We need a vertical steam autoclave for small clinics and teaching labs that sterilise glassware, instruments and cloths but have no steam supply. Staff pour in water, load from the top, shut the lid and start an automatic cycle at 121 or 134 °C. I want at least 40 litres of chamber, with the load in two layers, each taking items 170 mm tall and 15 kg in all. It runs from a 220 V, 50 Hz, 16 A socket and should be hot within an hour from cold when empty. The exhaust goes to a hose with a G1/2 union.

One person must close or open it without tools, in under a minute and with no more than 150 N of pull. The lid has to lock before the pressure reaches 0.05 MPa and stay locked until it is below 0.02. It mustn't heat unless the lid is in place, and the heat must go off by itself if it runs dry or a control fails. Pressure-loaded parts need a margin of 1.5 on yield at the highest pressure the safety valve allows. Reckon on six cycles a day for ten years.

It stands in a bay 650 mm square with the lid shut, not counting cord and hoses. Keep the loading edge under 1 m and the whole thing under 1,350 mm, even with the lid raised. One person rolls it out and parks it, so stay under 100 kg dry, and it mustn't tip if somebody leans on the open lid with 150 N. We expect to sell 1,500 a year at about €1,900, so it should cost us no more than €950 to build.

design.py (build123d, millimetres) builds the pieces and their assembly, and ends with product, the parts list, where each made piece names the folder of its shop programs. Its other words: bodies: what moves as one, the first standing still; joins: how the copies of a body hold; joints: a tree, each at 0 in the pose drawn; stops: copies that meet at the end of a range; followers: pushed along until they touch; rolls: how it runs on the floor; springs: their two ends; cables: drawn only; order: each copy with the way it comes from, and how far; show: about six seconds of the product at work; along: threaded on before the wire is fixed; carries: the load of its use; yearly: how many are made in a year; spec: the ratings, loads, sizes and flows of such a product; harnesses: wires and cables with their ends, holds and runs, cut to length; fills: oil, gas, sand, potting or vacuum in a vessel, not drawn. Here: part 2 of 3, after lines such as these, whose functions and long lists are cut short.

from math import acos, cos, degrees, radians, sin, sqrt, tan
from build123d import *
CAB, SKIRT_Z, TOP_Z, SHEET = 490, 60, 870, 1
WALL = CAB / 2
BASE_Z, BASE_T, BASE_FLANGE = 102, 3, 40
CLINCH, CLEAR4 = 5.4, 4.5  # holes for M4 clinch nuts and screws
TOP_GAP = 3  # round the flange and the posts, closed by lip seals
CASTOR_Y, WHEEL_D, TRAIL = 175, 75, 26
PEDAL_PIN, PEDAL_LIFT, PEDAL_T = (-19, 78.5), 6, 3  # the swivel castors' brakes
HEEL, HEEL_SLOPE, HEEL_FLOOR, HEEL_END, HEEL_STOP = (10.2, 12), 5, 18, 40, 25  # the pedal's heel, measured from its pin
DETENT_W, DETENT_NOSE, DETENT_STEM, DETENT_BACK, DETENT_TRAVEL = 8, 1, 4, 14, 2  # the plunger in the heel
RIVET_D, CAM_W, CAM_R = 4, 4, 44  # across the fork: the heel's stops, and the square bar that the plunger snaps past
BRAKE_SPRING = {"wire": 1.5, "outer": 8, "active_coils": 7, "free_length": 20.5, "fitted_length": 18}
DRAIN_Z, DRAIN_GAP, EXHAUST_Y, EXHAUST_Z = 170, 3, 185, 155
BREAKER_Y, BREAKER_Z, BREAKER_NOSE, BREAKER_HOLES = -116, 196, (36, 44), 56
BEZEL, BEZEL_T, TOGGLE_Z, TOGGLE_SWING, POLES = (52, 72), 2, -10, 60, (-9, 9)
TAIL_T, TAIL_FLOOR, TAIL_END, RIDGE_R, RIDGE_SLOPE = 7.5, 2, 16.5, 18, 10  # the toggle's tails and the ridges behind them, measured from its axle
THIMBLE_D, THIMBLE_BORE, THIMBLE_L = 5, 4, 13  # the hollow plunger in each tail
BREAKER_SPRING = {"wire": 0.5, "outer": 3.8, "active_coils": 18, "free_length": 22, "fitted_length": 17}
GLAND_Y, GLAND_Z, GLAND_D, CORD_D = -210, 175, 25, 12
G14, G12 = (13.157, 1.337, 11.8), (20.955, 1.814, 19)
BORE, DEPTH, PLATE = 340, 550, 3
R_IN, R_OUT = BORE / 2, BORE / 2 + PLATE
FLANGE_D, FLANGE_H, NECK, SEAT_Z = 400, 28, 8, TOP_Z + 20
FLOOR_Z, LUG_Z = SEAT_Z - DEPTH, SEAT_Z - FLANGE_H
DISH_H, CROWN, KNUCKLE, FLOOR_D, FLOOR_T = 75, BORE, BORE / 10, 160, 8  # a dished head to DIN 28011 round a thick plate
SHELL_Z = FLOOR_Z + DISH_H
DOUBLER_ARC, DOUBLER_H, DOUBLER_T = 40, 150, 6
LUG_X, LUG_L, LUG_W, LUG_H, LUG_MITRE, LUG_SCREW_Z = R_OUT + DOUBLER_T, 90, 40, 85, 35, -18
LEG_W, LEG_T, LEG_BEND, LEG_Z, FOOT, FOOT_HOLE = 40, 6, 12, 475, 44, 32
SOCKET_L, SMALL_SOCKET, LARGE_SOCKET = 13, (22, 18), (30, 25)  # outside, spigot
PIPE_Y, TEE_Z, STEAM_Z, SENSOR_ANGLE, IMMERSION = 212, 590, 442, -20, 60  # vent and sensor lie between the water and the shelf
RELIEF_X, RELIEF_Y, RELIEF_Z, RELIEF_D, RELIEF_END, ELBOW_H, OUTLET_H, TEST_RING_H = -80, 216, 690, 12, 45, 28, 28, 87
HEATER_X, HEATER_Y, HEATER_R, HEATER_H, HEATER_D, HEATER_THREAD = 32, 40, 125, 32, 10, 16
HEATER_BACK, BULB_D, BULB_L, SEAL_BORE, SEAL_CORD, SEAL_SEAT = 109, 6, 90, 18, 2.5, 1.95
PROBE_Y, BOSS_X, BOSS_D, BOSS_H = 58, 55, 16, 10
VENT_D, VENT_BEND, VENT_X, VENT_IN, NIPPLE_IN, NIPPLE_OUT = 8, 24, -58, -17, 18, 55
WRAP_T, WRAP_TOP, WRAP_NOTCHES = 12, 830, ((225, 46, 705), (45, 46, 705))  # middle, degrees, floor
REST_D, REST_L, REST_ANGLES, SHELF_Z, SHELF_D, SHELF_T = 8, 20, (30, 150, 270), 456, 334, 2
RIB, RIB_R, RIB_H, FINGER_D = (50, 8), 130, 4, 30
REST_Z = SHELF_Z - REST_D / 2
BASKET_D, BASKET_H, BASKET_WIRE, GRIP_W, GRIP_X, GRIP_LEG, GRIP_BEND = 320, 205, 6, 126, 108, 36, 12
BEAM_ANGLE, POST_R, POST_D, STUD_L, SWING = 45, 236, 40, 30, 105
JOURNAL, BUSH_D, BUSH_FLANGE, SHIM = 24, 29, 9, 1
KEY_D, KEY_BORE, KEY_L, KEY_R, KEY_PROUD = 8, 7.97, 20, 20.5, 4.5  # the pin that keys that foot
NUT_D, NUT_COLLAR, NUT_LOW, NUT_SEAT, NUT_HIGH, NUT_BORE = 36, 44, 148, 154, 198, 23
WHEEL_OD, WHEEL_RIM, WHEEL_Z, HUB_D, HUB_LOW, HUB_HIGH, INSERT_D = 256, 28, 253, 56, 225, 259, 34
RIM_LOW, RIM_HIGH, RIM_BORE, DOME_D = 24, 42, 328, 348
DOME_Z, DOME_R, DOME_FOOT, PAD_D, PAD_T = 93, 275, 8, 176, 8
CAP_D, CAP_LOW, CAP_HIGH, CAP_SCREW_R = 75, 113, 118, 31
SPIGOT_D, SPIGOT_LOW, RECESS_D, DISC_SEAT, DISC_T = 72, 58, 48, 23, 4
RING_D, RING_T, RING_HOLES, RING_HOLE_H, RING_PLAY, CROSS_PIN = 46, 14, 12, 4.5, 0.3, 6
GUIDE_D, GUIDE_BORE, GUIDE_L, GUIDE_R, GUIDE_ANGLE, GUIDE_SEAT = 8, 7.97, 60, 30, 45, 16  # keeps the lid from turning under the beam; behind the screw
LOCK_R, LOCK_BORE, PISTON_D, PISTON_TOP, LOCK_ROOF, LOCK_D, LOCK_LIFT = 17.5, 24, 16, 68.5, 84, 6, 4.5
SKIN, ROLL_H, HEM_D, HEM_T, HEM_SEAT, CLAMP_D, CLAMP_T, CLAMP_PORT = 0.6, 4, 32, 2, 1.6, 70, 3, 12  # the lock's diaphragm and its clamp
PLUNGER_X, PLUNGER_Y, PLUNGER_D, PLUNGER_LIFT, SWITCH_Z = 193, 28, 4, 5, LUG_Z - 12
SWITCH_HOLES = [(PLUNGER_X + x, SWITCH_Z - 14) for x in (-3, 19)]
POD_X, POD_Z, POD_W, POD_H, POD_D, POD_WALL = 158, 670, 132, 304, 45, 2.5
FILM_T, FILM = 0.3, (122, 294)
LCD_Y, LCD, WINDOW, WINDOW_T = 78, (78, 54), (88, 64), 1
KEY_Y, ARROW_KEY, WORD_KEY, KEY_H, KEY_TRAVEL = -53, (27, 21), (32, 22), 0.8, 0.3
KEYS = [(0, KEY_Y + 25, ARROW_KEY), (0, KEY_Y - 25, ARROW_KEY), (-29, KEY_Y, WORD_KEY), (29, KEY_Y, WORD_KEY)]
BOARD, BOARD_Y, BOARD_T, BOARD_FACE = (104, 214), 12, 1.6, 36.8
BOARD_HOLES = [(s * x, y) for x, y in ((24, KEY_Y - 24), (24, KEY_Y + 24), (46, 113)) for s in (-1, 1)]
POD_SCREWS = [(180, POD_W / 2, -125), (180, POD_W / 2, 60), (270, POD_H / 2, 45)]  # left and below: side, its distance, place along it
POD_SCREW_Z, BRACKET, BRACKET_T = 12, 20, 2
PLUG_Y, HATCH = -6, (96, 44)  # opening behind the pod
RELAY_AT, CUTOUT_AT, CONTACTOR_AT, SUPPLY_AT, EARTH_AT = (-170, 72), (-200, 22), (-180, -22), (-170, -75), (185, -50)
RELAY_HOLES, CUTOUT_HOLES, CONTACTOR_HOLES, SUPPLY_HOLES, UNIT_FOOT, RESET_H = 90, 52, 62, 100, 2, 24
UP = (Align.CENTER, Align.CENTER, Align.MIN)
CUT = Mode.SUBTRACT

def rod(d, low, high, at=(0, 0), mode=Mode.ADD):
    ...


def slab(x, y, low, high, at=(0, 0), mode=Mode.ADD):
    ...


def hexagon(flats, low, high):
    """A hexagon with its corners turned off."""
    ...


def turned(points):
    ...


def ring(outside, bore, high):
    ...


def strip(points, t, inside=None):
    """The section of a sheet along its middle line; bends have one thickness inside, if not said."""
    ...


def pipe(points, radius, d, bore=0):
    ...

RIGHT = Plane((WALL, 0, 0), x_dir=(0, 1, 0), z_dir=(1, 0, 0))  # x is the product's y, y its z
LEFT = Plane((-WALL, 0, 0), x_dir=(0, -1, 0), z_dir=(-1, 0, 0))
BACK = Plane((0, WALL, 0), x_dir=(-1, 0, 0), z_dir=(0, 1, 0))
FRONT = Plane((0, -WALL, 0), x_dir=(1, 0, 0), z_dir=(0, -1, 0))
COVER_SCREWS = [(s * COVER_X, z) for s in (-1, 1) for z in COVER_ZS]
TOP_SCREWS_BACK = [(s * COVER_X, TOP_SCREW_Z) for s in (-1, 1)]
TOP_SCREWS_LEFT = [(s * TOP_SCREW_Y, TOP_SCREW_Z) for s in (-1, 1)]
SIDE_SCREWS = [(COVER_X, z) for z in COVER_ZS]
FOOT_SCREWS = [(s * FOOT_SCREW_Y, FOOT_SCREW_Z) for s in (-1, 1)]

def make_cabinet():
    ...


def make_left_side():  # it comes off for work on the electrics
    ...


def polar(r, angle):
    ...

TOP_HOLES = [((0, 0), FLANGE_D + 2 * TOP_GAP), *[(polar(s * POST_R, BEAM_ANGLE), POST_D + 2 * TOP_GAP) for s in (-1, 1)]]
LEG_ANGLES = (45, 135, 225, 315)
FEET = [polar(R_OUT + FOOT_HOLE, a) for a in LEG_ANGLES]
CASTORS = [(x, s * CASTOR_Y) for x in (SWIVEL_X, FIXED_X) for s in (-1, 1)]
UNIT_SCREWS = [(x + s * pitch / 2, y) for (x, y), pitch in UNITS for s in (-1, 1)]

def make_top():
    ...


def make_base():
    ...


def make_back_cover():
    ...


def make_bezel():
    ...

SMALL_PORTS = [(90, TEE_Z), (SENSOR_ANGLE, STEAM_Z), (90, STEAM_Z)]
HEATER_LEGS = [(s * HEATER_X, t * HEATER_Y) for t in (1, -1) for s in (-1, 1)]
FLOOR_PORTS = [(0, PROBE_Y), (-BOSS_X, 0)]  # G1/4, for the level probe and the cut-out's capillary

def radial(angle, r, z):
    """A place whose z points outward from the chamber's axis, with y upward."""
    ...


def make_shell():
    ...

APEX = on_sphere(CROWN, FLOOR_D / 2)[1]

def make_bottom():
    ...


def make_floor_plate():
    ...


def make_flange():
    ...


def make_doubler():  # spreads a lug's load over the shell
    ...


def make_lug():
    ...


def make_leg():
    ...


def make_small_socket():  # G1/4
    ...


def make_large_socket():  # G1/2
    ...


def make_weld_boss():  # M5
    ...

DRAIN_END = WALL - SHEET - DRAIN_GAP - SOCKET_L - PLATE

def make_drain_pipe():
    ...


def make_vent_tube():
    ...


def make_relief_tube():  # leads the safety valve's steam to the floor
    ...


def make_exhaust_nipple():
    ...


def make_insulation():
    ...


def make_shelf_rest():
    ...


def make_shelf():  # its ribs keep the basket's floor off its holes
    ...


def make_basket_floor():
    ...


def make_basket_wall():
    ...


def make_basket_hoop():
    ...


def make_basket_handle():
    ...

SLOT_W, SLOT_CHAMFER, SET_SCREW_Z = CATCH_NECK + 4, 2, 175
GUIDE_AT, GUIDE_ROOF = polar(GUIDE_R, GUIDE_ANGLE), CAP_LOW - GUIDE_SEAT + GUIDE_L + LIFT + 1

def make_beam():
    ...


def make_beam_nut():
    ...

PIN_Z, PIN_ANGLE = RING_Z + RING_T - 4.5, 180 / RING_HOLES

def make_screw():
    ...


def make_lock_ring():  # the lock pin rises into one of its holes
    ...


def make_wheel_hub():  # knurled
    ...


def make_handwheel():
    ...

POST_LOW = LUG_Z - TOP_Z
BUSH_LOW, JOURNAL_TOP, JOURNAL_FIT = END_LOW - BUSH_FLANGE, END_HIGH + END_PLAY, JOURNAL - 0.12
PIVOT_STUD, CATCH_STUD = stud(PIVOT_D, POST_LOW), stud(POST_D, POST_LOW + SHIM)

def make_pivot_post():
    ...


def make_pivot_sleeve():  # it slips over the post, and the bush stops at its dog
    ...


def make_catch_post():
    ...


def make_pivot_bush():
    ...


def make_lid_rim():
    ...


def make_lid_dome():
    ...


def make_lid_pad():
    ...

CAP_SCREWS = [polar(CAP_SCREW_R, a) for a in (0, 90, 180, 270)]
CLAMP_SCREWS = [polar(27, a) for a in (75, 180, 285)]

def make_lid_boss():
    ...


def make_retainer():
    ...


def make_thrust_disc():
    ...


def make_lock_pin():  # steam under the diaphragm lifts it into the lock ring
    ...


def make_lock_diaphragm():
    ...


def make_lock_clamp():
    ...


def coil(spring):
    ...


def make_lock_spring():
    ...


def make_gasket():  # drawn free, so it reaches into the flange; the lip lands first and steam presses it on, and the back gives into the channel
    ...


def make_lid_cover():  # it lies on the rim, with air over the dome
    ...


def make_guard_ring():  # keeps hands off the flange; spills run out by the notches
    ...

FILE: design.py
BUTTON_Z = SWITCH_Z + 3


def make_door_pin():  # the lid's rim presses it onto the door switch
    with BuildPart() as part:
        rod(6, BUTTON_Z, BUTTON_Z + 1)
        rod(PLUNGER_D, BUTTON_Z, TOP_Z + RIM_LOW)
        chamfer(part.edges().sort_by(Axis.Z)[-1], 0.8)
    return part.part


# ---------------------------------------------------------------- Control pod

FACE_Z, KEY_TOP, WINDOW_Z = POD_D - FILM_T, POD_D + KEY_H, POD_D - FILM_T - WINDOW_T
POD_WALLS = [Rot(0, 0, side) * Location((half, along, 0)) for side, half, along in POD_SCREWS]  # x points out of the wall
POD_HOLES = [wall * Location((-POD_SCREW_Z * tan(radians(1)), 0, POD_SCREW_Z), (0, 90, 0)) for wall in POD_WALLS]


def pod_outside():
    with BuildPart() as part:
        with BuildSketch():
            RectangleRounded(POD_W, POD_H, 4.5)
        extrude(amount=POD_D, taper=1)
        fillet(part.edges().group_by(Axis.Z)[-1], 1.5)
        slab(FILM[0] + 0.6, FILM[1] + 0.6, FACE_Z, POD_D, mode=CUT)
        slab(WINDOW[0] + 0.6, WINDOW[1] + 0.6, WINDOW_Z, POD_D, (0, LCD_Y), CUT)
    return part.part


def pod_moulding():
    roof = FACE_Z - POD_WALL
    with BuildPart() as part:
        add(pod_outside())
        with BuildSketch():
            RectangleRounded(POD_W - 2 * POD_WALL, POD_H - 2 * POD_WALL, 2)
        extrude(amount=roof, taper=1, mode=CUT)
        with Locations(*[(*at, BOARD_FACE) for at in BOARD_HOLES]):
            Cone(3, 3.15, roof - BOARD_FACE, align=UP)
            Cone(1.25, 1.18, 7, align=UP, mode=CUT)
        with BuildSketch(Plane.XY.offset(roof)):
            with Locations((0, LCD_Y)):
                RectangleRounded(*LCD, 2)
            with Locations(*[key[:2] for key in KEYS]):
                Circle(6)
        extrude(amount=POD_WALL, mode=CUT)
    return part.part


def make_pod():
    with BuildPart() as part:
        add(pod_moulding())
        with Locations(*POD_HOLES):
            Cylinder(CLEAR4 / 2, 4 * POD_WALL, mode=CUT)
    return part.part


def make_pod_bracket():  # spot welded on the cabinet's front
    m = BRACKET_T / 2
    with BuildPart() as part:
        with BuildSketch(Plane.XZ):
            add(strip([(-BRACKET, m), (-m, m), (-m, BRACKET)], BRACKET_T))
        extrude(amount=BRACKET / 2, both=True)
        with Locations(Plane((0, 0, POD_SCREW_Z), z_dir=(1, 0, 0))):
            Cylinder(2, 4 * BRACKET_T, mode=CUT)  # M4
    return part.part


def key_pillows(z):
    with BuildPart() as part:
        for x, y, (a, b) in KEYS:
            for high, slope in ((z, 0), (z + KEY_H, KEY_H)):
                with BuildSketch(Plane.XY.offset(high)):
                    with Locations((x, y)):
                        Ellipse(a / 2 - slope, b / 2 - slope)
            loft()
    return part.part


def make_overlay():  # one film seals the face; the keys are embossed in it
    with BuildPart() as part:
        with BuildSketch(Plane.XY.offset(FACE_Z)):
            Rectangle(*FILM)
            with Locations((0, LCD_Y)):
                RectangleRounded(*LCD, 2, mode=CUT)
        extrude(amount=FILM_T)
        add(key_pillows(POD_D))
        add(key_pillows(FACE_Z), mode=CUT)
    return part.part


def make_window():  # bonded between pod and overlay
    with BuildPart() as part:
        with BuildSketch():
            RectangleRounded(*WINDOW, 1)
        extrude(amount=WINDOW_T)
    return part.part


def make_board():
    with BuildPart() as part:
        with BuildSketch():
            with Locations((0, BOARD_Y)):
                Rectangle(*BOARD)
            with Locations(*BOARD_HOLES):
                Circle(1.6, mode=CUT)
        extrude(amount=BOARD_T)
    return part.part


# ---------------------------------------------------------------- Bought units; where not said, z = 0 is the face that they seat on


def make_display():
    with BuildPart() as part:
        slab(LCD[0] + 8, LCD[1] + 6, BOARD_FACE, FACE_Z - POD_WALL - 0.3)
        with BuildSketch(Plane.XY.offset(BOARD_FACE)):
            RectangleRounded(LCD[0] - 0.6, LCD[1] - 0.6, 2)
        extrude(amount=WINDOW_Z - 0.4 - BOARD_FACE)
    return part.part


def make_key_switch():
    with BuildPart() as part:
        slab(12, 12, BOARD_FACE, BOARD_FACE + 3.5)
        rod(7.1, BOARD_FACE + 2 - KEY_TRAVEL, BOARD_FACE + 3.5, mode=CUT)
    return part.part


def make_key_stem():
    with BuildPart() as part:
        rod(7, BOARD_FACE + 2, FACE_Z + KEY_H)
    return part.part


def make_heater():  # each collar lands on the floor plate, metal on metal, round its O-ring
    half = [(HEATER_X, HEATER_Y, 0), (HEATER_X, HEATER_Y, HEATER_H), (HEATER_R, HEATER_Y, HEATER_H), (HEATER_R / 2, HEATER_BACK, HEATER_H)]
    with BuildPart() as part:
        add(pipe([*half, *[(-x, y, z) for x, y, z in half[::-1]]], 15, HEATER_D))
        for at in HEATER_LEGS[:2]:
            rod(29, 0, 5, at)
            add(Pos(*at) * ring(SEAL_BORE + 2.7 * SEAL_CORD, SEAL_BORE, SEAL_SEAT), mode=CUT)
            rod(HEATER_THREAD, -22, 0, at)
            rod(9, -32, -22, at)
            slab(6.3, 0.8, -40, -32, at)
    return part.part


def make_heater_seal():
    with BuildPart() as part:
        Torus((SEAL_BORE + SEAL_CORD) / 2, SEAL_CORD / 2)
    return part.part


BULB_H = (HEATER_D + BULB_D) / 2


def make_bulb():  # of the cut-out; it lies on a heater, along its z
    with BuildPart() as part:
        rod(BULB_D, -BULB_L / 2, BULB_L / 2, (0, BULB_H))
    return part.part


def make_bulb_strap():
    with BuildPart() as part:
        for grown, mode in ((0.3, Mode.ADD), (0, CUT)):
            r, small = HEATER_D / 2 + grown, BULB_D / 2 + grown
            slope = 90 - degrees(acos((r - small) / BULB_H))
            (x, y), (u, v) = polar(r, slope), polar(small, slope)
            with BuildSketch():
                Circle(r)
                Polygon((x, y), (u, v + BULB_H), (-u, v + BULB_H), (-x, y), align=None)
                with Locations((0, BULB_H)):
                    Circle(small)
            extrude(amount=2.3, both=True, mode=mode)
    return part.part


def fitting(thread, long, flats, high):
    """A threaded spigot under a hexagon."""
    with BuildPart() as part:
        rod(thread, -long, 0)
        add(hexagon(flats, 0, high))
    return part.part


def make_level_probe():
    tip = -FLOOR_T - HEATER_H - HEATER_D / 2 - 10  # its bare tip begins 10 above the heaters
    with BuildPart() as part:
        add(fitting(G14[0], FLOOR_T, 17, 8))
        rod(8, tip, 20)
        rod(3, tip - 10, tip)
    return part.part


def make_temperature_sensor():
    with BuildPart() as part:
        add(fitting(G14[0], 12, 17, 8))
        rod(6, -SOCKET_L - PLATE - IMMERSION, 20)
    return part.part


def make_capillary_gland():
    with BuildPart() as part:
        add(fitting(G14[0], FLOOR_T, 17, 6))
        add(hexagon(12, 6, 16))
    return part.part


def unit_foot(pitch, wide):
    with BuildPart() as part:
        slab(pitch + 12, wide, 0, UNIT_FOOT)
        for s in (-1, 1):
            rod(3.4, 0, UNIT_FOOT, (s * pitch / 2, 0), CUT)
    return part.part


def make_cutout():  # its reset button faces a hole in the left side
    with BuildPart() as part:
        add(unit_foot(CUTOUT_HOLES, 20))
        slab(38, 32, 0, 36)
        with Locations(Plane((0, 0, RESET_H), z_dir=(-1, 0, 0))):
            rod(6, 0, 22)
        for y in (-8, 8):
            slab(6.3, 0.8, 36, 44, (8, y))
    return part.part


def make_contactor():
    with BuildPart() as part:
        add(unit_foot(CONTACTOR_HOLES, 20))
        slab(52, 34, 0, 48)
    return part.part


BRANCH, TEE_ARM = PIPE_Y - R_OUT - SOCKET_L, 17


def make_tee():  # carries gauge and pressure switch
    with BuildPart() as part:
        add(fitting(G14[0], 12, 19, 8))
        rod(20, 8, BRANCH + TEE_ARM)
        with Locations(Plane((0, 0, BRANCH), z_dir=(-1, 0, 0))):
            rod(19, 0, TEE_ARM)
        rod(8, -12, BRANCH, mode=CUT)
        for way in ((-1, 0, 0), (0, 0, 1)):
            with Locations(Plane((0, 0, BRANCH), z_dir=way)):
                rod(7, 0, 7, mode=CUT)
                rod(G14[0], 7, TEE_ARM, mode=CUT)
    return part.part


ELBOW = RELIEF_Y - R_OUT - SOCKET_L


def make_elbow():  # stands the safety valve upright
    with BuildPart() as part:
        rod(G12[0], -13, 0)
        rod(26, 0, ELBOW)
        with Locations(Plane((0, 0, ELBOW), z_dir=(0, 1, 0))):
            rod(28, -15, ELBOW_H)
            rod(14, -8, ELBOW_H, mode=CUT)
            rod(G12[0], ELBOW_H - 15, ELBOW_H, mode=CUT)
        rod(13, -13, ELBOW, mode=CUT)
    return part.part


def make_gauge():  # on the back
    with BuildPart() as part:
        add(fitting(G14[0], 9, 14, 10))
        rod(63, 10, 38)
        rod(57, 36, 38, mode=CUT)
    return part.part


def make_pressure_switch():
    with BuildPart() as part:
        add(fitting(G14[0], 9, 22, 10))
        rod(24, 10, 34)
        for x in (-5, 5):
            slab(0.8, 6.3, 34, 42, (x, 0))
    return part.part


def make_vent_valve():  # its coil stands up, and turns clear of the vessel
    with BuildPart() as part:
        add(fitting(G14[0], 9, 17, 6))
        slab(22, 22, 6, BRANCH + 11)
        with Locations(Plane((0, 0, BRANCH), z_dir=(0, 1, 0))):
            rod(28, 11, 47)
        with Locations(Plane((0, 0, BRANCH), z_dir=(1, 0, 0))):
            add(hexagon(14, 11, 12 - VENT_IN))
            rod(VENT_D, -VENT_IN, 12 - VENT_IN, mode=CUT)
            rod(4, -2, -VENT_IN, mode=CUT)
        rod(4.5, -9, BRANCH + 3, mode=CUT)
    return part.part


def make_safety_valve():  # behind the back cover
    with BuildPart() as part:
        add(fitting(G12[0], 13, 27, 12))
        rod(26, 12, TEST_RING_H - 17)
        rod(6, 12, TEST_RING_H - 9)
        with Locations(Plane((0, 0, TEST_RING_H), z_dir=(0, 1, 0))):
            Torus(11, 1)
        with Locations(Plane((0, 0, OUTLET_H), z_dir=(-1, 0, 0))):
            add(hexagon(19, 7, 9 - VENT_IN))
            rod(RELIEF_D, -VENT_IN, 9 - VENT_IN, mode=CUT)
            rod(9, 0, -VENT_IN, mode=CUT)
    return part.part


TAP_X, TAP_BORE, TAP_THREAD, PLUG_D = 34, 9, 18, 17


def make_tap():
    """Its x stands off the wall."""
    way = [(-TAP_THREAD, 0, 0), (TAP_X + 11, 0, 0), (TAP_X + 22, 0, -19)]
    with BuildPart() as part:
        add(Rot(0, 90, 0) * turned([(0, -TAP_THREAD), (G12[0] / 2, -TAP_THREAD), (G12[0] / 2, 0), (24, 0), (24, 2), (14, 5), (12, 9), (9, 11), (9, TAP_X), (0, TAP_X)]))
        add(Pos(TAP_X, 0, 0) * turned([(0, -12), (8, -12), (11.5, -9), (11.5, 12), (13, 15), (13, 20), (0, 20)]))
        add(pipe([(TAP_X, 0, 0), *way[1:]], 9, 15))
        add(pipe(way, 9, TAP_BORE), mode=CUT)
        rod(PLUG_D, -8, 20, (TAP_X, 0), CUT)
    return part.part


def make_tap_knob():
    with BuildPart() as part:
        with BuildSketch(Plane.XY.offset(21)):
            RectangleRounded(28, 28, 8)
        extrude(amount=35, taper=3)
        fillet(part.edges().group_by(Axis.Z)[-1], 3)
        rod(14, 53, 56, mode=CUT)
        rod(PLUG_D, -8, 21)
        with Locations(Rot(90, 0, 0)):
            Cylinder(TAP_BORE / 2, PLUG_D + 2, mode=CUT)
    return part.part


def make_tap_button():
    return turned([(0, 53), (7, 53), (7, 56.5), (5, 57), (0, 57)])


BREAKER_D = 52
THIMBLE_R = (RIDGE_R * cos(radians(RIDGE_SLOPE)) - THIMBLE_D / 2) / cos(radians(TOGGLE_SWING / 2 + RIDGE_SLOPE))  # the centre of the plunger's nose, at rest
THIMBLE_SEAT, THIMBLE_TRAVEL = TAIL_FLOOR + BREAKER_SPRING["fitted_length"], THIMBLE_R - THIMBLE_L - TAIL_FLOOR


def make_breaker():  # its contacts and trips are left out
    lean, fall = tan(radians(TOGGLE_SWING / 2)), tan(radians(RIDGE_SLOPE))
    mouth = TAIL_T / 2 / cos(radians(TOGGLE_SWING / 2))
    wide = (mouth + RIDGE_R * lean) / (1 - lean * fall)
    deep = RIDGE_R + wide * fall
    with BuildPart() as part:
        slab(38, 66, -BREAKER_D, -SHEET)
        slab(*BREAKER_NOSE, -SHEET, BEZEL_T + 1)
        for x in POLES:
            slab(8.4, 16, -7, BEZEL_T + 1, (x, TOGGLE_Z), CUT)
            with BuildSketch(Plane((x, TOGGLE_Z, -2), x_dir=(0, 1, 0), z_dir=(1, 0, 0))):  # the tail stops at this room's sides, and its floor is the ridge
                Polygon((mouth, 0), (-mouth, 0), (-wide, -deep), (0, -RIDGE_R), (wide, -deep), align=None)
            extrude(amount=4.2, both=True, mode=CUT)
        with Locations(Plane((0, TOGGLE_Z, -2), z_dir=(1, 0, 0))):
            Cylinder(1.5, 30, mode=CUT)
        for s in (-1, 1):
            rod(3, -9, 0, (0, s * BREAKER_HOLES / 2), CUT)
    return part.part


def make_toggle():
    with BuildPart() as part:
        with Locations(Rot(0, 90, 0)):
            Cylinder(1.5, 30)
        with Locations((0, 0, 15)), Locations(Rot(0, 90, 0)):
            Cylinder(3.5, 34)
        for x in POLES:
            slab(8, 5, 0, 15, (x, 0))
            slab(8, TAIL_T, -TAIL_END, 0, (x, 0))
            rod(THIMBLE_D + 0.2, -TAIL_END, -TAIL_FLOOR, (x, 0), CUT)
    return part.part


def make_breaker_plunger():  # greased; it snaps over the ridge and throws the toggle to either stop
    with BuildPart() as part:
        rod(THIMBLE_D, THIMBLE_R - THIMBLE_L, THIMBLE_R)
        with Locations((0, 0, THIMBLE_R)):
            Sphere(THIMBLE_D / 2)
        rod(THIMBLE_BORE, 0, THIMBLE_SEAT, mode=CUT)
    return part.part


def make_gland():
    with BuildPart() as part:
        add(fitting(GLAND_D, 10, 30, 5))
        add(turned([(0, 5), (12.5, 5), (12.5, 8), (15.5, 8), (15.5, 26), (14, 31), (10, 35), (0, 35)]))
        rod(CORD_D, -10, 35, mode=CUT)
    return part.part


def make_relay():
    with BuildPart() as part:
        add(unit_foot(RELAY_HOLES, 50))
        slab(72, 50, 37, 42)
        with GridLocations(0, 9.6, 1, 6):
            Box(72, 2, 37, align=UP)
        slab(58, 45, 42, 65)
    return part.part


def make_supply():
    with BuildPart() as part:
        add(unit_foot(SUPPLY_HOLES, 40))
        slab(84, 50, 0, 30)
    return part.part


def make_door_switch():
    with BuildPart() as part:
        slab(36, 16, SWITCH_Z - 20, SWITCH_Z, (PLUNGER_X + 8, PLUNGER_Y))
        rod(5, SWITCH_Z - 8, SWITCH_Z, (PLUNGER_X, PLUNGER_Y), CUT)
        with Locations(*[Plane((x, PLUNGER_Y, z), z_dir=(0, 1, 0)) for x, z in SWITCH_HOLES]):
            Cylinder(1.6, 16, mode=CUT)
    return part.part


def make_door_button():
    with BuildPart() as part:
        rod(4.9, SWITCH_Z - 7.5, BUTTON_Z, (PLUNGER_X, PLUNGER_Y))
    return part.part


def make_tie_mount():
    with BuildPart() as part:
        slab(20, 20, 0, 1.5)
        slab(10, 6, 1.5, 5)
        slab(6, 6, 1.5, 3.5, mode=CUT)
    return part.part


def make_edge_trim():  # round the opening behind the pod
    with BuildPart() as part:
        slab(HATCH[0] + 8, HATCH[1] + 8, -2 * SHEET, SHEET)
        slab(2 * HATCH[0], 2 * HATCH[1], -SHEET, 0, mode=CUT)
        slab(*HATCH, -SHEET, 0)
        slab(HATCH[0] - 2, HATCH[1] - 2, -2 * SHEET, SHEET, mode=CUT)
    return part.part


def make_top_seal(d):  # it grips the top's edge; its lip is drawn free, and sheds spills off a round of diameter d
    lip, r = d / 2 - 0.4, d / 2 + TOP_GAP
    return turned([(r, 0), (r + 2, 0), (r + 2, 0.5), (r - 1, 0.9), (lip, 1.8), (lip, 0.6), (r - 1, -0.5), (r - 1, -2), (r + 2, -2), (r + 2, -SHEET), (r, -SHEET)])


def make_band():
    return ring(2 * (R_OUT + WRAP_T) + 1, 2 * (R_OUT + WRAP_T), 12)


AXLE_Z, RACE_Z, CASTOR_H = WHEEL_D / 2, 93, BASE_Z - BASE_T


def make_castor_stem():
    return turned([(0, RACE_Z), (24, RACE_Z), (24, CASTOR_H), (6, CASTOR_H), (6, CASTOR_H + 20), (0, CASTOR_H + 20)])


def make_castor_fork(trail):
    with BuildPart() as part:
        with BuildSketch(Plane.XZ):
            with Locations((trail, AXLE_Z)):
                Circle(12)
            with Locations((0, 84)):
                Rectangle(50, 6)
            make_hull()
        extrude(amount=17, both=True)
        slab(200, 29, 0, 83, mode=CUT)
        rod(48, 87, RACE_Z)
        with Locations(Plane((trail, 0, AXLE_Z), z_dir=(0, 1, 0))):
            Cylinder(4, 34)
            for z in (-21, 17):
                add(hexagon(13, z, z + 4))
    return part.part


def heel(lift):
    """A place on the pedal's pin, with z along the heel and x downward, when the pedal is lifted so far."""
    return Location((PEDAL_PIN[0], 0, PEDAL_PIN[1]), (0, 90 + HEEL_SLOPE + lift, 0))


DETENT_R = (CAM_R * cos(radians(45)) - CAM_W / 2 - DETENT_NOSE) / cos(radians(45 + PEDAL_LIFT / 2))  # the centre of the plunger's nose, at rest
DETENT_SEAT = HEEL_FLOOR + BRAKE_SPRING["fitted_length"]


def make_brake_pedal():  # drawn down: its shoe presses the tyre and locks wheel and swivel; the tread stands out under the skirt
    shoe = (-52.5, 67)
    with BuildPart() as part:
        with BuildSketch(Plane.XZ):
            add(strip([PEDAL_PIN, (-38, 77), shoe, (-63, 55), (-68, 46), (-92, 44)], PEDAL_T))
            with Locations(shoe):
                Circle(3)
        extrude(amount=10, both=True)
        with BuildSketch(Plane.XZ):
            with Locations(PEDAL_PIN):
                Circle(2.5)
        extrude(amount=17, both=True)
        with Locations(heel(0)):
            slab(2 * PEDAL_T, HEEL[1], 0, HEEL_FLOOR)
            slab(*HEEL, HEEL_FLOOR - 1, HEEL_END)
            slab(DETENT_W + 0.1, DETENT_W + 0.1, HEEL_FLOOR, HEEL_END, mode=CUT)
            rod(DETENT_STEM + 0.1, DETENT_BACK - DETENT_TRAVEL, HEEL_FLOOR, mode=CUT)
    return part.part


def make_brake_plunger():  # hardened and greased; over the cam bar it holds the pedal down, under it up
    with BuildPart() as part:
        rod(DETENT_STEM, DETENT_BACK, DETENT_SEAT)
        slab(DETENT_W, DETENT_W, DETENT_SEAT, HEEL_END)
        slab(2 * DETENT_NOSE, DETENT_W, HEEL_END, DETENT_R)
        with Locations(Location((0, 0, DETENT_R), (90, 0, 0))):
            Cylinder(DETENT_NOSE, DETENT_W)
    return part.part


def make_swivel_fork():  # a hardened cam bar and two stop rivets join its cheeks
    cam = heel(PEDAL_LIFT / 2) * Location((0, 0, CAM_R), (90, 0, 0))
    stops = [heel(lift) * Location((s * (HEEL[0] + RIVET_D) / 2, 0, HEEL_STOP), (90, 0, 0)) for lift, s in ((0, -1), (PEDAL_LIFT, 1))]
    with BuildPart() as part:
        add(make_castor_fork(-TRAIL))
        with Locations(Plane.XZ), Locations(PEDAL_PIN):
            Cylinder(2.55, 34, mode=CUT)
        with BuildSketch(cam * Pos(0, 0, -17), cam * Pos(0, 0, 14.5)):
            SlotCenterPoint((0, -2 * CAM_W), (0, 0), 2.5 * CAM_W)
        extrude(amount=2.5)
        with BuildSketch(cam):
            RectangleRounded(CAM_W, CAM_W, 0.5, rotation=45)
        extrude(amount=17, both=True)
        with Locations(*stops):
            Cylinder(RIVET_D / 2, 34)
    return part.part


def make_castor_wheel():
    return turned([(4.05, -14), (9, -14), (10, -9), (20, -9), (22, -12), (24, -12), (24, 12), (22, 12), (20, 9), (10, 9), (9, 14), (4.05, 14)])


def make_castor_tyre():
    with BuildPart() as part:
        add(Pos(0, 0, -12) * ring(WHEEL_D, 48, 24))
        fillet(part.edges().filter_by(GeomType.CIRCLE).group_by(SortBy.RADIUS)[-1], 5)
    return part.part


# ---------------------------------------------------------------- Fasteners


def nut(d, flats, high):
    with BuildPart() as part:
        add(hexagon(flats, 0, high))
        rod(d, 0, high, mode=CUT)
    return part.part


def locknut(d, flats, high):
    return nut(d, flats, high) + Pos(0, 0, high) * turned([(d / 2, 0), (0.47 * flats, 0), (0.4 * flats, 0.3 * d), (d / 2, 0.3 * d)])


def clinch_nut():
    return turned([(2, -0.9), (CLINCH / 2, -0.9), (CLINCH / 2, 0), (3.95, 0), (3.95, 2), (2, 2)])


def dome_nut(d):
    r = 0.7125 * d
    with BuildPart() as part:
        add(hexagon(1.5 * d, 0, 0.8 * d))
        rod(2 * r, 0.8 * d, 2 * d - r)
        with Locations((0, 0, 2 * d - r)):
            Sphere(r)
        rod(d, 0, 1.2 * d, mode=CUT)
    return part.part


def pan_screw(d, long, head, high):
    with BuildPart() as part:
        add(turned([(0, -long), (d / 2, -long), (d / 2, 0), (head / 2, 0), (head / 2, 0.45 * high), (0.3 * head, high), (0, high)]))
        for size in ((0.5 * head, 0.12 * head), (0.12 * head, 0.5 * head)):
            slab(*size, 0.4 * high, high, mode=CUT)
    return part.part


def sunk_screw(d, long):
    with BuildPart() as part:
        add(turned([(0, -long), (d / 2, -long), (d / 2, -0.62 * d), (1.12 * d, 0), (0, 0)]))
        add(hexagon(0.625 * d, -0.45 * d, 1), mode=CUT)
    return part.part


def dowel(d, long):
    return turned([(0, 0), (0.4 * d, 0), (d / 2, 0.1 * d), (d / 2, long - 0.1 * d), (0.4 * d, long), (0, long)])


def set_screw(d, long):
    with BuildPart() as part:
        add(turned([(0, -long), (0.4 * d, -long), (d / 2, 0.1 * d - long), (d / 2, 0), (0, 0)]))
        add(hexagon(d / 2, -0.6 * d, 1), mode=CUT)
    return part.part


# ---------------------------------------------------------------- Places

HEAD = Location((0, 0, TOP_Z), (0, 0, BEAM_ANGLE))
PIVOT, CATCH = HEAD * Pos(POST_R, 0), Rot(0, 0, BEAM_ANGLE + 180)
LOCK = HEAD * Pos(LOCK_R, 0)
POD = FRONT.location * Pos(POD_X, POD_Z)
BOARD_AT = POD * Location((0, 0, BOARD_FACE), (0, 180, 0))
BREAKER = RIGHT.location * Pos(BREAKER_Y, BREAKER_Z)
TOGGLE = BREAKER * Location((0, TOGGLE_Z, -2), (TOGGLE_SWING / 2, 0, 0))
TAILS = [TOGGLE * Location((x, 0, 0), (180, 0, 0)) for x in POLES]
GLAND = RIGHT.location * Pos(GLAND_Y, GLAND_Z)
FLIP = Rot(180, 0, 0)
UNDER = FLOOR_Z - FLOOR_T
PORT = R_OUT + SOCKET_L
TEETH, HEATER_TEETH, TAG = 0.6, 1.2, 1  # thickness of toothed washers and of a ring terminal
EARTH_Z, VESSEL_EARTH_Z = BASE_Z + TEETH + 4.7, UNDER - BOSS_H - TEETH
BASKET_ZS = [SHELF_Z + SHELF_T + RIB_H + k * BASKET_H for k in (0, 1)]
BULB = Plane((0, HEATER_BACK, FLOOR_Z + HEATER_H), x_dir=(0, 1, 0), z_dir=(1, 0, 0)).location
RELIEF = Pos(0, RELIEF_Y, RELIEF_Z + ELBOW_H)
EXHAUST = RIGHT.location * Pos(EXHAUST_Y, EXHAUST_Z)
CLINCHED = [*[(BACK, at, SHEET) for at in COVER_SCREWS + TOP_SCREWS_BACK if at[0] < 0], *[(LEFT, at, 2 * SHEET) for at in SIDE_SCREWS],  # in the cabinet
            *[(BACK, at, SHEET) for at in COVER_SCREWS + TOP_SCREWS_BACK if at[0] > 0], *[(LEFT, at, SHEET) for at in TOP_SCREWS_LEFT]]  # in the left side
SWIVELS, FIXED = ([Pos(*at) for at in pair] for pair in (CASTORS[:2], CASTORS[2:]))
HEELS = [place * heel(0) for place in SWIVELS]
AXLES = [place * Location((trail, 0, AXLE_Z), (90, 0, 0)) for pair, trail in ((SWIVELS, -TRAIL), (FIXED, 0)) for place in pair]
LUG_ANGLES = (BEAM_ANGLE, BEAM_ANGLE + 180)
TAP = Pos(WALL, 0, DRAIN_Z)
TIES = [(FRONT, 50, 740, 90), (FRONT, -70, 740, 90), (RIGHT, -130, 630, 90), (RIGHT, 140, 630, 90),  # wall, place, turn
        (FRONT, 140, 570, 0), (RIGHT, -60, 330, 0), (FRONT, 185, 500, 0), (FRONT, 110, 290, 0), (FRONT, -130, 230, 90)]
TIE_PLACES = [plane.location * Location((x, y, -SHEET), (180, 0, turn)) for plane, x, y, turn in TIES] + [Location((x, SUPPLY_AT[1], BASE_Z), (0, 0, 90)) for x in (70, -40)]

if __name__ == "__main__":
    lug, leg, small_socket, large_socket, rest = make_lug(), make_leg(), make_small_socket(), make_large_socket(), make_shelf_rest()
    heater, heater_seal, strap, band, tie_mount = make_heater(), make_heater_seal(), make_bulb_strap(), make_band(), make_tie_mount()
    basket_wall, basket_floor, hoop, handle = make_basket_wall(), make_basket_floor(), make_basket_hoop(), make_basket_handle()
    stem, wheel, tyre, doubler = make_castor_stem(), make_castor_wheel(), make_castor_tyre(), make_doubler()
    swivel_fork, pedal, fixed_fork = make_swivel_fork(), make_brake_pedal(), make_castor_fork(0) + stem
    brake_plunger, brake_spring, breaker_plunger, breaker_spring = make_brake_plunger(), coil(BRAKE_SPRING), make_breaker_plunger(), coil(BREAKER_SPRING)
    key_switch, key_stem, bracket, post_seal = make_key_switch(), make_key_stem(), make_pod_bracket(), make_top_seal(POST_D)
    sheet_screw, sheet_nut, board_screw = pan_screw(4, 8, 8, 3.1), clinch_nut(), pan_screw(3, 8, 5.5, 2.4)
    unit_screw, bezel_screw, switch_screw = (pan_screw(3, long, 5.6, 2.4) for long in (6, 8, 20))
    earth_washer, heater_washer = ring(10, 5.3, TEETH), ring(26, 17, HEATER_TEETH)
    retainer_screw, clamp_screw, lug_screw = sunk_screw(4, 12), pan_screw(4, 10, 8, 3.1), set_screw(6, 10)
    castor_nut, heater_nut, leg_bolt, leg_nut = locknut(12, 18, 10.8), nut(HEATER_THREAD, 24, 8), fitting(8, 20, 13, 5.3), locknut(8, 13, 6.8)
    assembly = Compound(children=[
        Pos() * make_base(),  # Base-1

        Pos() * make_cabinet(),  # Cabinet-1
        Pos() * make_left_side(),  # Left side-1
        Pos() * make_top(),  # Top-1
        BACK.location * make_back_cover(),  # Back cover-1
        *[BACK.location * Pos(*at, SHEET) * sheet_screw for at in COVER_SCREWS],  # Cover screw
        *[plane.location * Pos(*at, SHEET) * sheet_screw for plane, row in ((BACK, TOP_SCREWS_BACK), (LEFT, TOP_SCREWS_LEFT)) for at in row],  # Top screw
        *[LEFT.location * Pos(*at) * sheet_screw for at in SIDE_SCREWS + FOOT_SCREWS],  # Side screw
        *[plane.location * Pos(*at, -deep) * FLIP * sheet_nut for plane, at, deep in CLINCHED],  # Clinch nut
        Pos(0, 0, TOP_Z) * make_top_seal(FLANGE_D),  # Flange seal-1
        Pos(0, 0, TOP_Z) * make_guard_ring(),  # Guard ring-1
        *[Pos(*at, TOP_Z) * post_seal for at, _ in TOP_HOLES[1:]],  # Post seal
        *[place * stem for place in SWIVELS],  # Swivel stem
        *[place * swivel_fork for place in SWIVELS],  # Swivel fork
        *[place * pedal for place in SWIVELS],  # Brake pedal
        *[place * brake_plunger for place in HEELS],  # Brake plunger
        *[place * Pos(0, 0, HEEL_FLOOR) * brake_spring for place in HEELS],  # Brake spring
        *[place * wheel for place in AXLES[:2]],  # Swivel wheel
        *[place * tyre for place in AXLES[:2]],  # Swivel tyre
        *[place * fixed_fork for place in FIXED],  # Fixed fork
        *[place * wheel for place in AXLES[2:]],  # Fixed wheel
        *[place * tyre for place in AXLES[2:]],  # Fixed tyre
        *[Pos(*at, BASE_Z) * castor_nut for at in CASTORS],  # Castor nut
        Pos(0, 0, SHELL_Z) * make_shell(),  # Shell-1
        Pos(0, 0, FLOOR_Z - APEX) * make_bottom(),  # Bottom-1
        Pos(0, 0, UNDER) * make_floor_plate(),  # Floor plate-1
        CATCH * Pos(0, 0, SEAT_Z) * make_flange(),  # Flange-1
        *[Location((0, 0, LUG_Z - DOUBLER_H), (0, 0, a)) * doubler for a in LUG_ANGLES],  # Doubler
        *[Location((0, 0, LUG_Z), (0, 0, a)) * lug for a in LUG_ANGLES],  # Lug
        *[Rot(0, 0, a) * Location((POST_R, -LUG_W / 2, LUG_Z + LUG_SCREW_Z), (90, 0, 0)) * lug_screw for a in LUG_ANGLES],  # Lug screw
        *[Rot(0, 0, a) * Pos(R_OUT, 0, BASE_Z) * leg for a in LEG_ANGLES],  # Leg
        *[Pos(*at, BASE_Z - BASE_T) * FLIP * leg_bolt for at in FEET],  # Leg bolt
        *[Pos(*at, BASE_Z + LEG_T) * leg_nut for at in FEET],  # Leg nut
        *[radial(a, R_OUT, z) * small_socket for a, z in SMALL_PORTS],  # Small socket
        *[place * large_socket for place in (radial(90, R_OUT, RELIEF_Z), radial(0, DRAIN_END + PLATE, DRAIN_Z))],  # Large socket
        Pos(BOSS_X, 0, UNDER - BOSS_H) * make_weld_boss(),  # Weld boss-1
        *[radial(a, R_OUT - REST_L, REST_Z) * rest for a in REST_ANGLES],  # Shelf rest
        Pos() * make_drain_pipe(),  # Drain pipe-1
        *[Location((0, 0, FLOOR_Z), (0, 0, a)) * heater for a in (0, 180)],  # Heater
        *[Pos(*at, FLOOR_Z + SEAL_SEAT / 2) * heater_seal for at in HEATER_LEGS],  # Heater seal
        *[Pos(*at, UNDER) * FLIP * heater_washer for at in HEATER_LEGS],  # Heater washer
        *[Pos(*at, UNDER - HEATER_TEETH) * FLIP * heater_nut for at in HEATER_LEGS],  # Heater nut
        Pos(*FLOOR_PORTS[0], UNDER) * FLIP * make_level_probe(),  # Level probe-1
        radial(SENSOR_ANGLE, PORT, STEAM_Z) * make_temperature_sensor(),  # Temperature sensor-1
        Pos(*CUTOUT_AT, BASE_Z) * make_cutout(),  # Thermal cut-out-1
        BULB * make_bulb(),  # Cut-out bulb-1
        *[BULB * Pos(0, 0, s * BULB_L / 3) * strap for s in (-1, 1)],  # Bulb strap
        Pos(*FLOOR_PORTS[1], UNDER) * FLIP * make_capillary_gland(),  # Capillary gland-1
        Location((BOSS_X, 0, VESSEL_EARTH_Z - TAG), (180, 0, 30)) * fitting(5, 8, 8, 3.5),  # Vessel earth screw-1
        Pos(0, 0, LEG_Z) * make_insulation(),  # Insulation-1
        *[Pos(0, 0, z) * band for z in (LEG_Z + 30, LEG_Z + 170)],  # Insulation band
        radial(90, PORT, TEE_Z) * make_tee(),  # Tee fitting-1
        radial(90, PIPE_Y + TEE_ARM, TEE_Z) * make_gauge(),  # Pressure gauge-1
        Pos(0, PIPE_Y) * radial(0, TEE_ARM, TEE_Z) * make_pressure_switch(),  # Pressure switch-1
        radial(90, PORT, STEAM_Z) * make_vent_valve(),  # Vent valve-1
        radial(90, PORT, RELIEF_Z) * make_elbow(),  # Elbow-1
        RELIEF * make_safety_valve(),  # Safety valve-1
        Pos() * make_relief_tube(),  # Relief tube-1
        Pos() * make_vent_tube(),  # Vent tube-1
        EXHAUST * Pos(0, 0, -SHEET) * make_exhaust_nipple(),  # Exhaust nipple-1
        EXHAUST * ring(37, 21, 3),  # Exhaust washer-1
        EXHAUST * Pos(0, 0, 3) * nut(G12[0], 26, 9),  # Exhaust locknut-1
        TAP * make_tap(),  # Drain tap-1
        TAP * Pos(TAP_X, 0) * make_tap_knob(),  # Tap knob-1
        TAP * Pos(TAP_X, 0) * make_tap_button(),  # Tap button-1
        Pos(0, 0, SHELF_Z) * make_shelf(),  # Shelf-1
        *[Pos(0, 0, z) * basket_wall for z in BASKET_ZS],  # Basket wall
        *[Pos(0, 0, z) * basket_floor for z in BASKET_ZS],  # Basket floor
        *[Pos(0, 0, z + BASKET_H - BASKET_WIRE / 2) * hoop for z in BASKET_ZS],  # Basket hoop
        *[Location((0, 0, z + BASKET_H - 1.5 * BASKET_WIRE), (0, 0, a)) * handle for z in BASKET_ZS for a in (0, 180)],  # Basket handle
        CATCH * Pos(PLUNGER_X, PLUNGER_Y) * make_door_pin(),  # Door pin-1
        CATCH * make_door_switch(),  # Door switch-1
        CATCH * make_door_button(),  # Door switch button-1
        *[CATCH * Location((x, LUG_W / 2 + 16, z), (-90, 0, 0)) * switch_screw for x, z in SWITCH_HOLES],  # Switch screw
        PIVOT * make_pivot_post(),  # Pivot post-1
        HEAD * Pos(-POST_R, 0) * make_catch_post(),  # Catch post-1
        HEAD * Pos(-POST_R, 0, POST_LOW) * ring(28, 20.1, SHIM),  # Catch shim-1
        PIVOT * make_pivot_sleeve(),  # Pivot sleeve-1
        PIVOT * Pos(KEY_R, 0, POST_LOW + KEY_PROUD - KEY_L) * dowel(KEY_D, KEY_L),  # Sleeve pin-1
        PIVOT * make_pivot_bush(),  # Pivot bush-1
        PIVOT * Pos(0, 0, JOURNAL_TOP) * ring(37, 21, 3),  # Pivot washer-1
        PIVOT * Pos(0, 0, JOURNAL_TOP + 3) * dome_nut(20),  # Pivot nut-1
        HEAD * make_beam(),  # Beam-1
        HEAD * make_beam_nut(),  # Beam nut-1
        HEAD * radial(90, NUT_D / 2, SET_SCREW_Z) * Pos(0, 0, 10) * set_screw(6, 10),  # Set screw-1
        HEAD * make_screw(),  # Lead screw-1
        HEAD * make_lock_ring(),  # Lock ring-1
        HEAD * radial(PIN_ANGLE, -20, PIN_Z) * dowel(CROSS_PIN, 40),  # Cross pin-1
        HEAD * make_wheel_hub(),  # Wheel hub-1
        HEAD * make_handwheel(),  # Handwheel-1
        HEAD * Pos(0, 0, HUB_HIGH) * ring(28, 15, 2.5),  # Wheel washer-1
        HEAD * Pos(0, 0, HUB_HIGH + 2.5) * dome_nut(14),  # Wheel nut-1
        HEAD * make_lid_rim(),  # Lid rim-1
        HEAD * Pos(0, 0, DOME_Z) * FLIP * make_lid_dome(),  # Lid dome-1
        HEAD * Pos(0, 0, DOME_Z + PLATE) * FLIP * make_lid_pad(),  # Lid pad-1
        HEAD * make_lid_boss(),  # Lid boss-1
        HEAD * make_thrust_disc(),  # Thrust disc-1
        HEAD * make_retainer(),  # Retainer-1
        *[HEAD * Pos(*at, CAP_HIGH - 0.12) * retainer_screw for at in CAP_SCREWS],  # Retainer screw
        HEAD * Pos(*GUIDE_AT, CAP_LOW - GUIDE_SEAT) * dowel(GUIDE_D, GUIDE_L),  # Guide pin-1
        HEAD * make_gasket(),  # Gasket-1
        HEAD * make_lid_cover(),  # Lid cover-1
        LOCK * make_lock_pin(),  # Lock pin-1
        LOCK * make_lock_diaphragm(),  # Lock diaphragm-1
        LOCK * Pos(0, 0, PISTON_TOP) * make_lock_spring(),  # Lock spring-1
        HEAD * Pos(0, 0, SPIGOT_LOW - CLAMP_T) * make_lock_clamp(),  # Lock clamp-1
        *[HEAD * Pos(*at, SPIGOT_LOW - CLAMP_T) * FLIP * clamp_screw for at in CLAMP_SCREWS],  # Clamp screw
        POD * Pos(0, PLUG_Y) * make_edge_trim(),  # Edge trim-1
        POD * make_pod(),  # Pod-1
        POD * make_overlay(),  # Overlay-1
        POD * Pos(0, LCD_Y, WINDOW_Z) * make_window(),  # Window-1
        *[POD * wall * Pos(-POD_WALL - BRACKET * tan(radians(1)), 0) * bracket for wall in POD_WALLS],  # Pod bracket
        *[POD * place * sheet_screw for place in POD_HOLES],  # Pod screw
        BOARD_AT * make_board(),  # Control board-1
        *[BOARD_AT * Pos(*at, BOARD_T) * board_screw for at in BOARD_HOLES],  # Board screw
        POD * Pos(0, LCD_Y) * make_display(),  # Display-1
        *[POD * Pos(x, y) * key_switch for x, y, _ in KEYS],  # Key switch
        *[POD * Pos(x, y) * key_stem for x, y, _ in KEYS],  # Key stem
        BREAKER * make_breaker(),  # Breaker-1
        TOGGLE * make_toggle(),  # Breaker toggle-1
        *[place * breaker_plunger for place in TAILS],  # Breaker plunger
        *[place * Pos(0, 0, TAIL_FLOOR) * breaker_spring for place in TAILS],  # Breaker spring
        BREAKER * make_bezel(),  # Bezel-1
        *[BREAKER * Pos(0, s * BREAKER_HOLES / 2, BEZEL_T) * bezel_screw for s in (-1, 1)],  # Bezel screw
        GLAND * make_gland(),  # Cord gland-1
        GLAND * Pos(0, 0, -SHEET) * FLIP * nut(GLAND_D, 32, 6),  # Gland locknut-1
        Pos(*RELAY_AT, BASE_Z) * make_relay(),  # Relay-1
        Pos(*SUPPLY_AT, BASE_Z) * make_supply(),  # Power supply-1
        Pos(*CONTACTOR_AT, BASE_Z) * make_contactor(),  # Contactor-1
        *[Pos(*at, BASE_Z + UNIT_FOOT) * unit_screw for at in UNIT_SCREWS],  # Unit screw
        Pos(*EARTH_AT, BASE_Z - BASE_T) * FLIP * fitting(5, 20, 8, 3.5),  # Earth stud-1
        *[Pos(*at) * earth_washer for at in ((*EARTH_AT, BASE_Z), (BOSS_X, 0, VESSEL_EARTH_Z))],  # Toothed washer
        Pos(*EARTH_AT, BASE_Z + TEETH) * nut(5, 8, 4.7),  # Earth nut-1
        Pos(*EARTH_AT, EARTH_Z + 3 * TAG) * locknut(5, 8, 4.7),  # Earth locknut-1
        *[place * tie_mount for place in TIE_PLACES],  # Tie mount
    ])


# ---------------------------------------------------------------- Product

STEEL, BRONZE, HARD_BRONZE, BRIGHT = "stainless steel 304", "bronze CuSn12", "bronze CuAl10", "polished stainless steel"
SHEAR_MODULUS = 81500  # of spring steel wire, MPa
X, Y, Z = (1, 0, 0), (0, 1, 0), (0, 0, 1)
MINUS_X, MINUS_Y, MINUS_Z = (-1, 0, 0), (0, -1, 0), (0, 0, -1)


def spot(place, *at):
    return [round(v, 3) for v in (place * Pos(*at)).position]


def flat_way(angle):
    return [round(v, 5) for v in (*polar(1, angle), 0)]


def inward(place):
    return [round(-v, 5) for v in Plane(place).z_dir]


def copies(name, count):
    return [f"{name}-{k + 1}" for k in range(count)]


def made(name, material=STEEL, finish="stainless steel", **more):
    return {name: {"folder": name.lower().replace(" ", "_"), "material": material, "finish": finish, **more}}


def unit(name, finish, material, grams, *threads):
    return {"bought": name, "finish": finish, "material": material, "grams": grams, "threads": list(threads)}


def rating(wire, outer, active_coils, free_length, **_):
    rate = SHEAR_MODULUS * wire ** 4 / (8 * (outer - wire) ** 3 * active_coils)
    return f"{rate:.1f} N/mm, free length {free_length}"


def thread(male, size, start, end):
    start, end = ([0, 0, v] if isinstance(v, (int, float)) else v for v in (start, end))
    return {"male": male, "d": size[0], "pitch": size[1], "from": start, "to": end}


def put(names, way, travel, **more):
    return {"put": [names] if isinstance(names, str) else names, "from": way, "travel": travel, **more}


def group(name, first, *steps):
    return {"group": name, "steps": [{"put": [first]}, *steps]}


M5, M3, M16, M25 = (5, 0.8), (3, 0.5), (HEATER_THREAD, 1.5), (GLAND_D, 1.5)
CASTOR = "75 mm, rubber tyre, M12 stem, 60 kg"
SWIVEL_CASTOR, FIXED_CASTOR = f"swivel castor with total lock {CASTOR}, brake spring {rating(**BRAKE_SPRING)}", f"fixed castor {CASTOR}"
CASTOR_THREAD, TACTILE = thread(True, (12, 1.75), CASTOR_H, CASTOR_H + 20), "tactile switch 12 x 12, 2.6 N"
DRAIN_TAP, MCB = "quarter-turn drain tap G1/2, 6 bar, 150 C, PTFE seat", f"two-pole circuit breaker switch 250 V 16 A, panel mount, toggle springs {rating(**BREAKER_SPRING)}"
LIMIT = "sealed microswitch 250 V 5 A, 150 C, plunger with 2 mm of pre-travel and 5.5 of over-travel"
POST_STEEL, FLOOR_THREAD = "stainless steel 420", thread(True, G14, 0, -FLOOR_T)
PIECES = {
    **made("Base"), **made("Cabinet"), **made("Left side"), **made("Top", finish=BRIGHT), **made("Back cover"), **made("Bezel", finish=BRIGHT),
    **made("Shell"), **made("Bottom"), **made("Flange", finish=BRIGHT), **made("Doubler"), **made("Lug"), **made("Leg"), **made("Drain pipe"), **made("Shelf rest"),
    **made("Small socket", threads=[thread(False, G14, SOCKET_L, -PLATE)]), **made("Large socket", threads=[thread(False, G12, SOCKET_L, -PLATE)]),
    **made("Floor plate", threads=[thread(False, G14, [*at, 0], [*at, FLOOR_T]) for at in FLOOR_PORTS]),
    **made("Weld boss"), **made("Insulation", "felt", "#d9d4c4 felt"), **made("Vent tube"), **made("Relief tube"),
    **made("Exhaust nipple", finish=BRIGHT, threads=[thread(True, G12, 3, NIPPLE_OUT)]),
    **made("Shelf"), **made("Basket wall"), **made("Basket floor"), **made("Basket hoop"), **made("Basket handle"),
    **made("Pivot post", POST_STEEL, threads=[thread(True, (20, 2.5), PIVOT_STUD[0][1], PIVOT_STUD[2][1])]), **made("Pivot sleeve", POST_STEEL, BRIGHT),
    **made("Catch post", POST_STEEL, BRIGHT, threads=[thread(True, (20, 2.5), CATCH_STUD[0][1], CATCH_STUD[2][1])]),
    **made("Pivot bush", HARD_BRONZE, "chrome"), **made("Beam", "alloy steel 42CrMo4", "chrome"), **made("Beam nut", HARD_BRONZE, "bronze"),
    **made("Lead screw", POST_STEEL, BRIGHT), **made("Lock ring"), **made("Wheel hub", "free-cutting steel 11SMnPb30", "zinc steel"),
    **made("Handwheel", "bakelite", "black plastic"), **made("Lid rim", finish=BRIGHT), **made("Lid dome", finish=BRIGHT), **made("Lid pad", finish=BRIGHT),
    **made("Lid boss", finish=BRIGHT), **made("Retainer", BRONZE, "chrome"), **made("Thrust disc", HARD_BRONZE, "bronze"), **made("Gasket", "silicone", "black rubber"),
    **made("Lid cover", "silicone", "grey rubber"), **made("Guard ring", "silicone", "grey rubber"),
    **made("Lock pin", "stainless steel 316"), **made("Lock spring"), **made("Lock diaphragm", "silicone", "#b5442e rubber"), **made("Lock clamp"),
    **made("Pod", "ABS V0", "#f0eee6 plastic"), **made("Overlay", "PET", "#7d8ba6 plastic", flexible=True),
    **made("Window", "PC", "clear"), **made("Pod bracket"), **made("Control board", "FR4", "green plastic"),
    "Swivel stem": unit(SWIVEL_CASTOR, "zinc steel", "steel", 80, CASTOR_THREAD), "Swivel fork": unit(SWIVEL_CASTOR, "zinc steel", "steel", 192),
    "Swivel wheel": unit(SWIVEL_CASTOR, "light grey plastic", "PP", 40), "Swivel tyre": unit(SWIVEL_CASTOR, "black rubber", "rubber", 70),
    "Brake pedal": unit(SWIVEL_CASTOR, "zinc steel", "steel", 65), "Brake plunger": unit(SWIVEL_CASTOR, "blackened steel", "steel", 4.5),
    "Brake spring": unit(SWIVEL_CASTOR, "blackened steel", "spring steel", 3),
    "Fixed fork": unit(FIXED_CASTOR, "zinc steel", "steel", 220, CASTOR_THREAD),
    "Fixed wheel": unit(FIXED_CASTOR, "light grey plastic", "PP", 40), "Fixed tyre": unit(FIXED_CASTOR, "black rubber", "rubber", 70),
    "Heater": unit("tubular immersion heater 220 V 1500 W, stainless sheath", "stainless steel", "stainless steel 316", 260,
                   *[thread(True, M16, [*at, -1], [*at, -22]) for at in HEATER_LEGS[:2]]),
    "Heater seal": {"bought": f"ORING {SEAL_BORE}x{SEAL_CORD}", "material": "silicone", "finish": "#b5442e rubber"},
    "Heater washer": unit("toothed lock washer DIN 6798 A M16", "stainless steel", "stainless steel A2", 2.5),
    "Level probe": unit("conductive level probe G1/4, PTFE insulated, 12 V", "stainless steel", "stainless steel 316", 40, FLOOR_THREAD),
    "Temperature sensor": unit("NTC 100k temperature sensor G1/4, 200 C", "stainless steel", "stainless steel 316", 35, thread(True, G14, 0, -12)),
    "Thermal cut-out": unit("manual-reset capillary thermal cut-out 160 C, 250 V 20 A", "zinc steel", "steel", 80),
    "Cut-out bulb": unit("bulb 6 x 90 of the capillary cut-out", "stainless steel", "stainless steel 316", 12),
    "Capillary gland": unit("stuffing gland G1/4 of the capillary cut-out", "stainless steel", "stainless steel 316", 25, FLOOR_THREAD),
    "Bulb strap": {**unit("stainless steel tie clamp 4.6 x 0.3", "stainless steel", "stainless steel 316", 0.5), "flexible": True},
    "Tee fitting": unit("street tee G1/4", "stainless steel", "stainless steel 316", 100, thread(True, G14, 0, -12),
                        thread(False, G14, BRANCH + TEE_ARM, BRANCH + 7), thread(False, G14, [-TEE_ARM, 0, BRANCH], [-7, 0, BRANCH])),
    "Elbow": unit("street elbow G1/2", "stainless steel", "stainless steel 316", 150, thread(True, G12, 0, -13), thread(False, G12, [0, ELBOW_H, ELBOW], [0, ELBOW_H - 15, ELBOW])),
    "Pressure gauge": unit("all-stainless pressure gauge 63 mm for media to 200 C, 0 to 0.4 MPa, G1/4 rear", "stainless steel", "stainless steel 316", 130, thread(True, G14, 0, -9)),
    "Pressure switch": unit("steam pressure switch 0.225 MPa, G1/4, 150 C", "stainless steel", "stainless steel 316", 70, thread(True, G14, 0, -9)),  # 134 C is 0.203 MPa
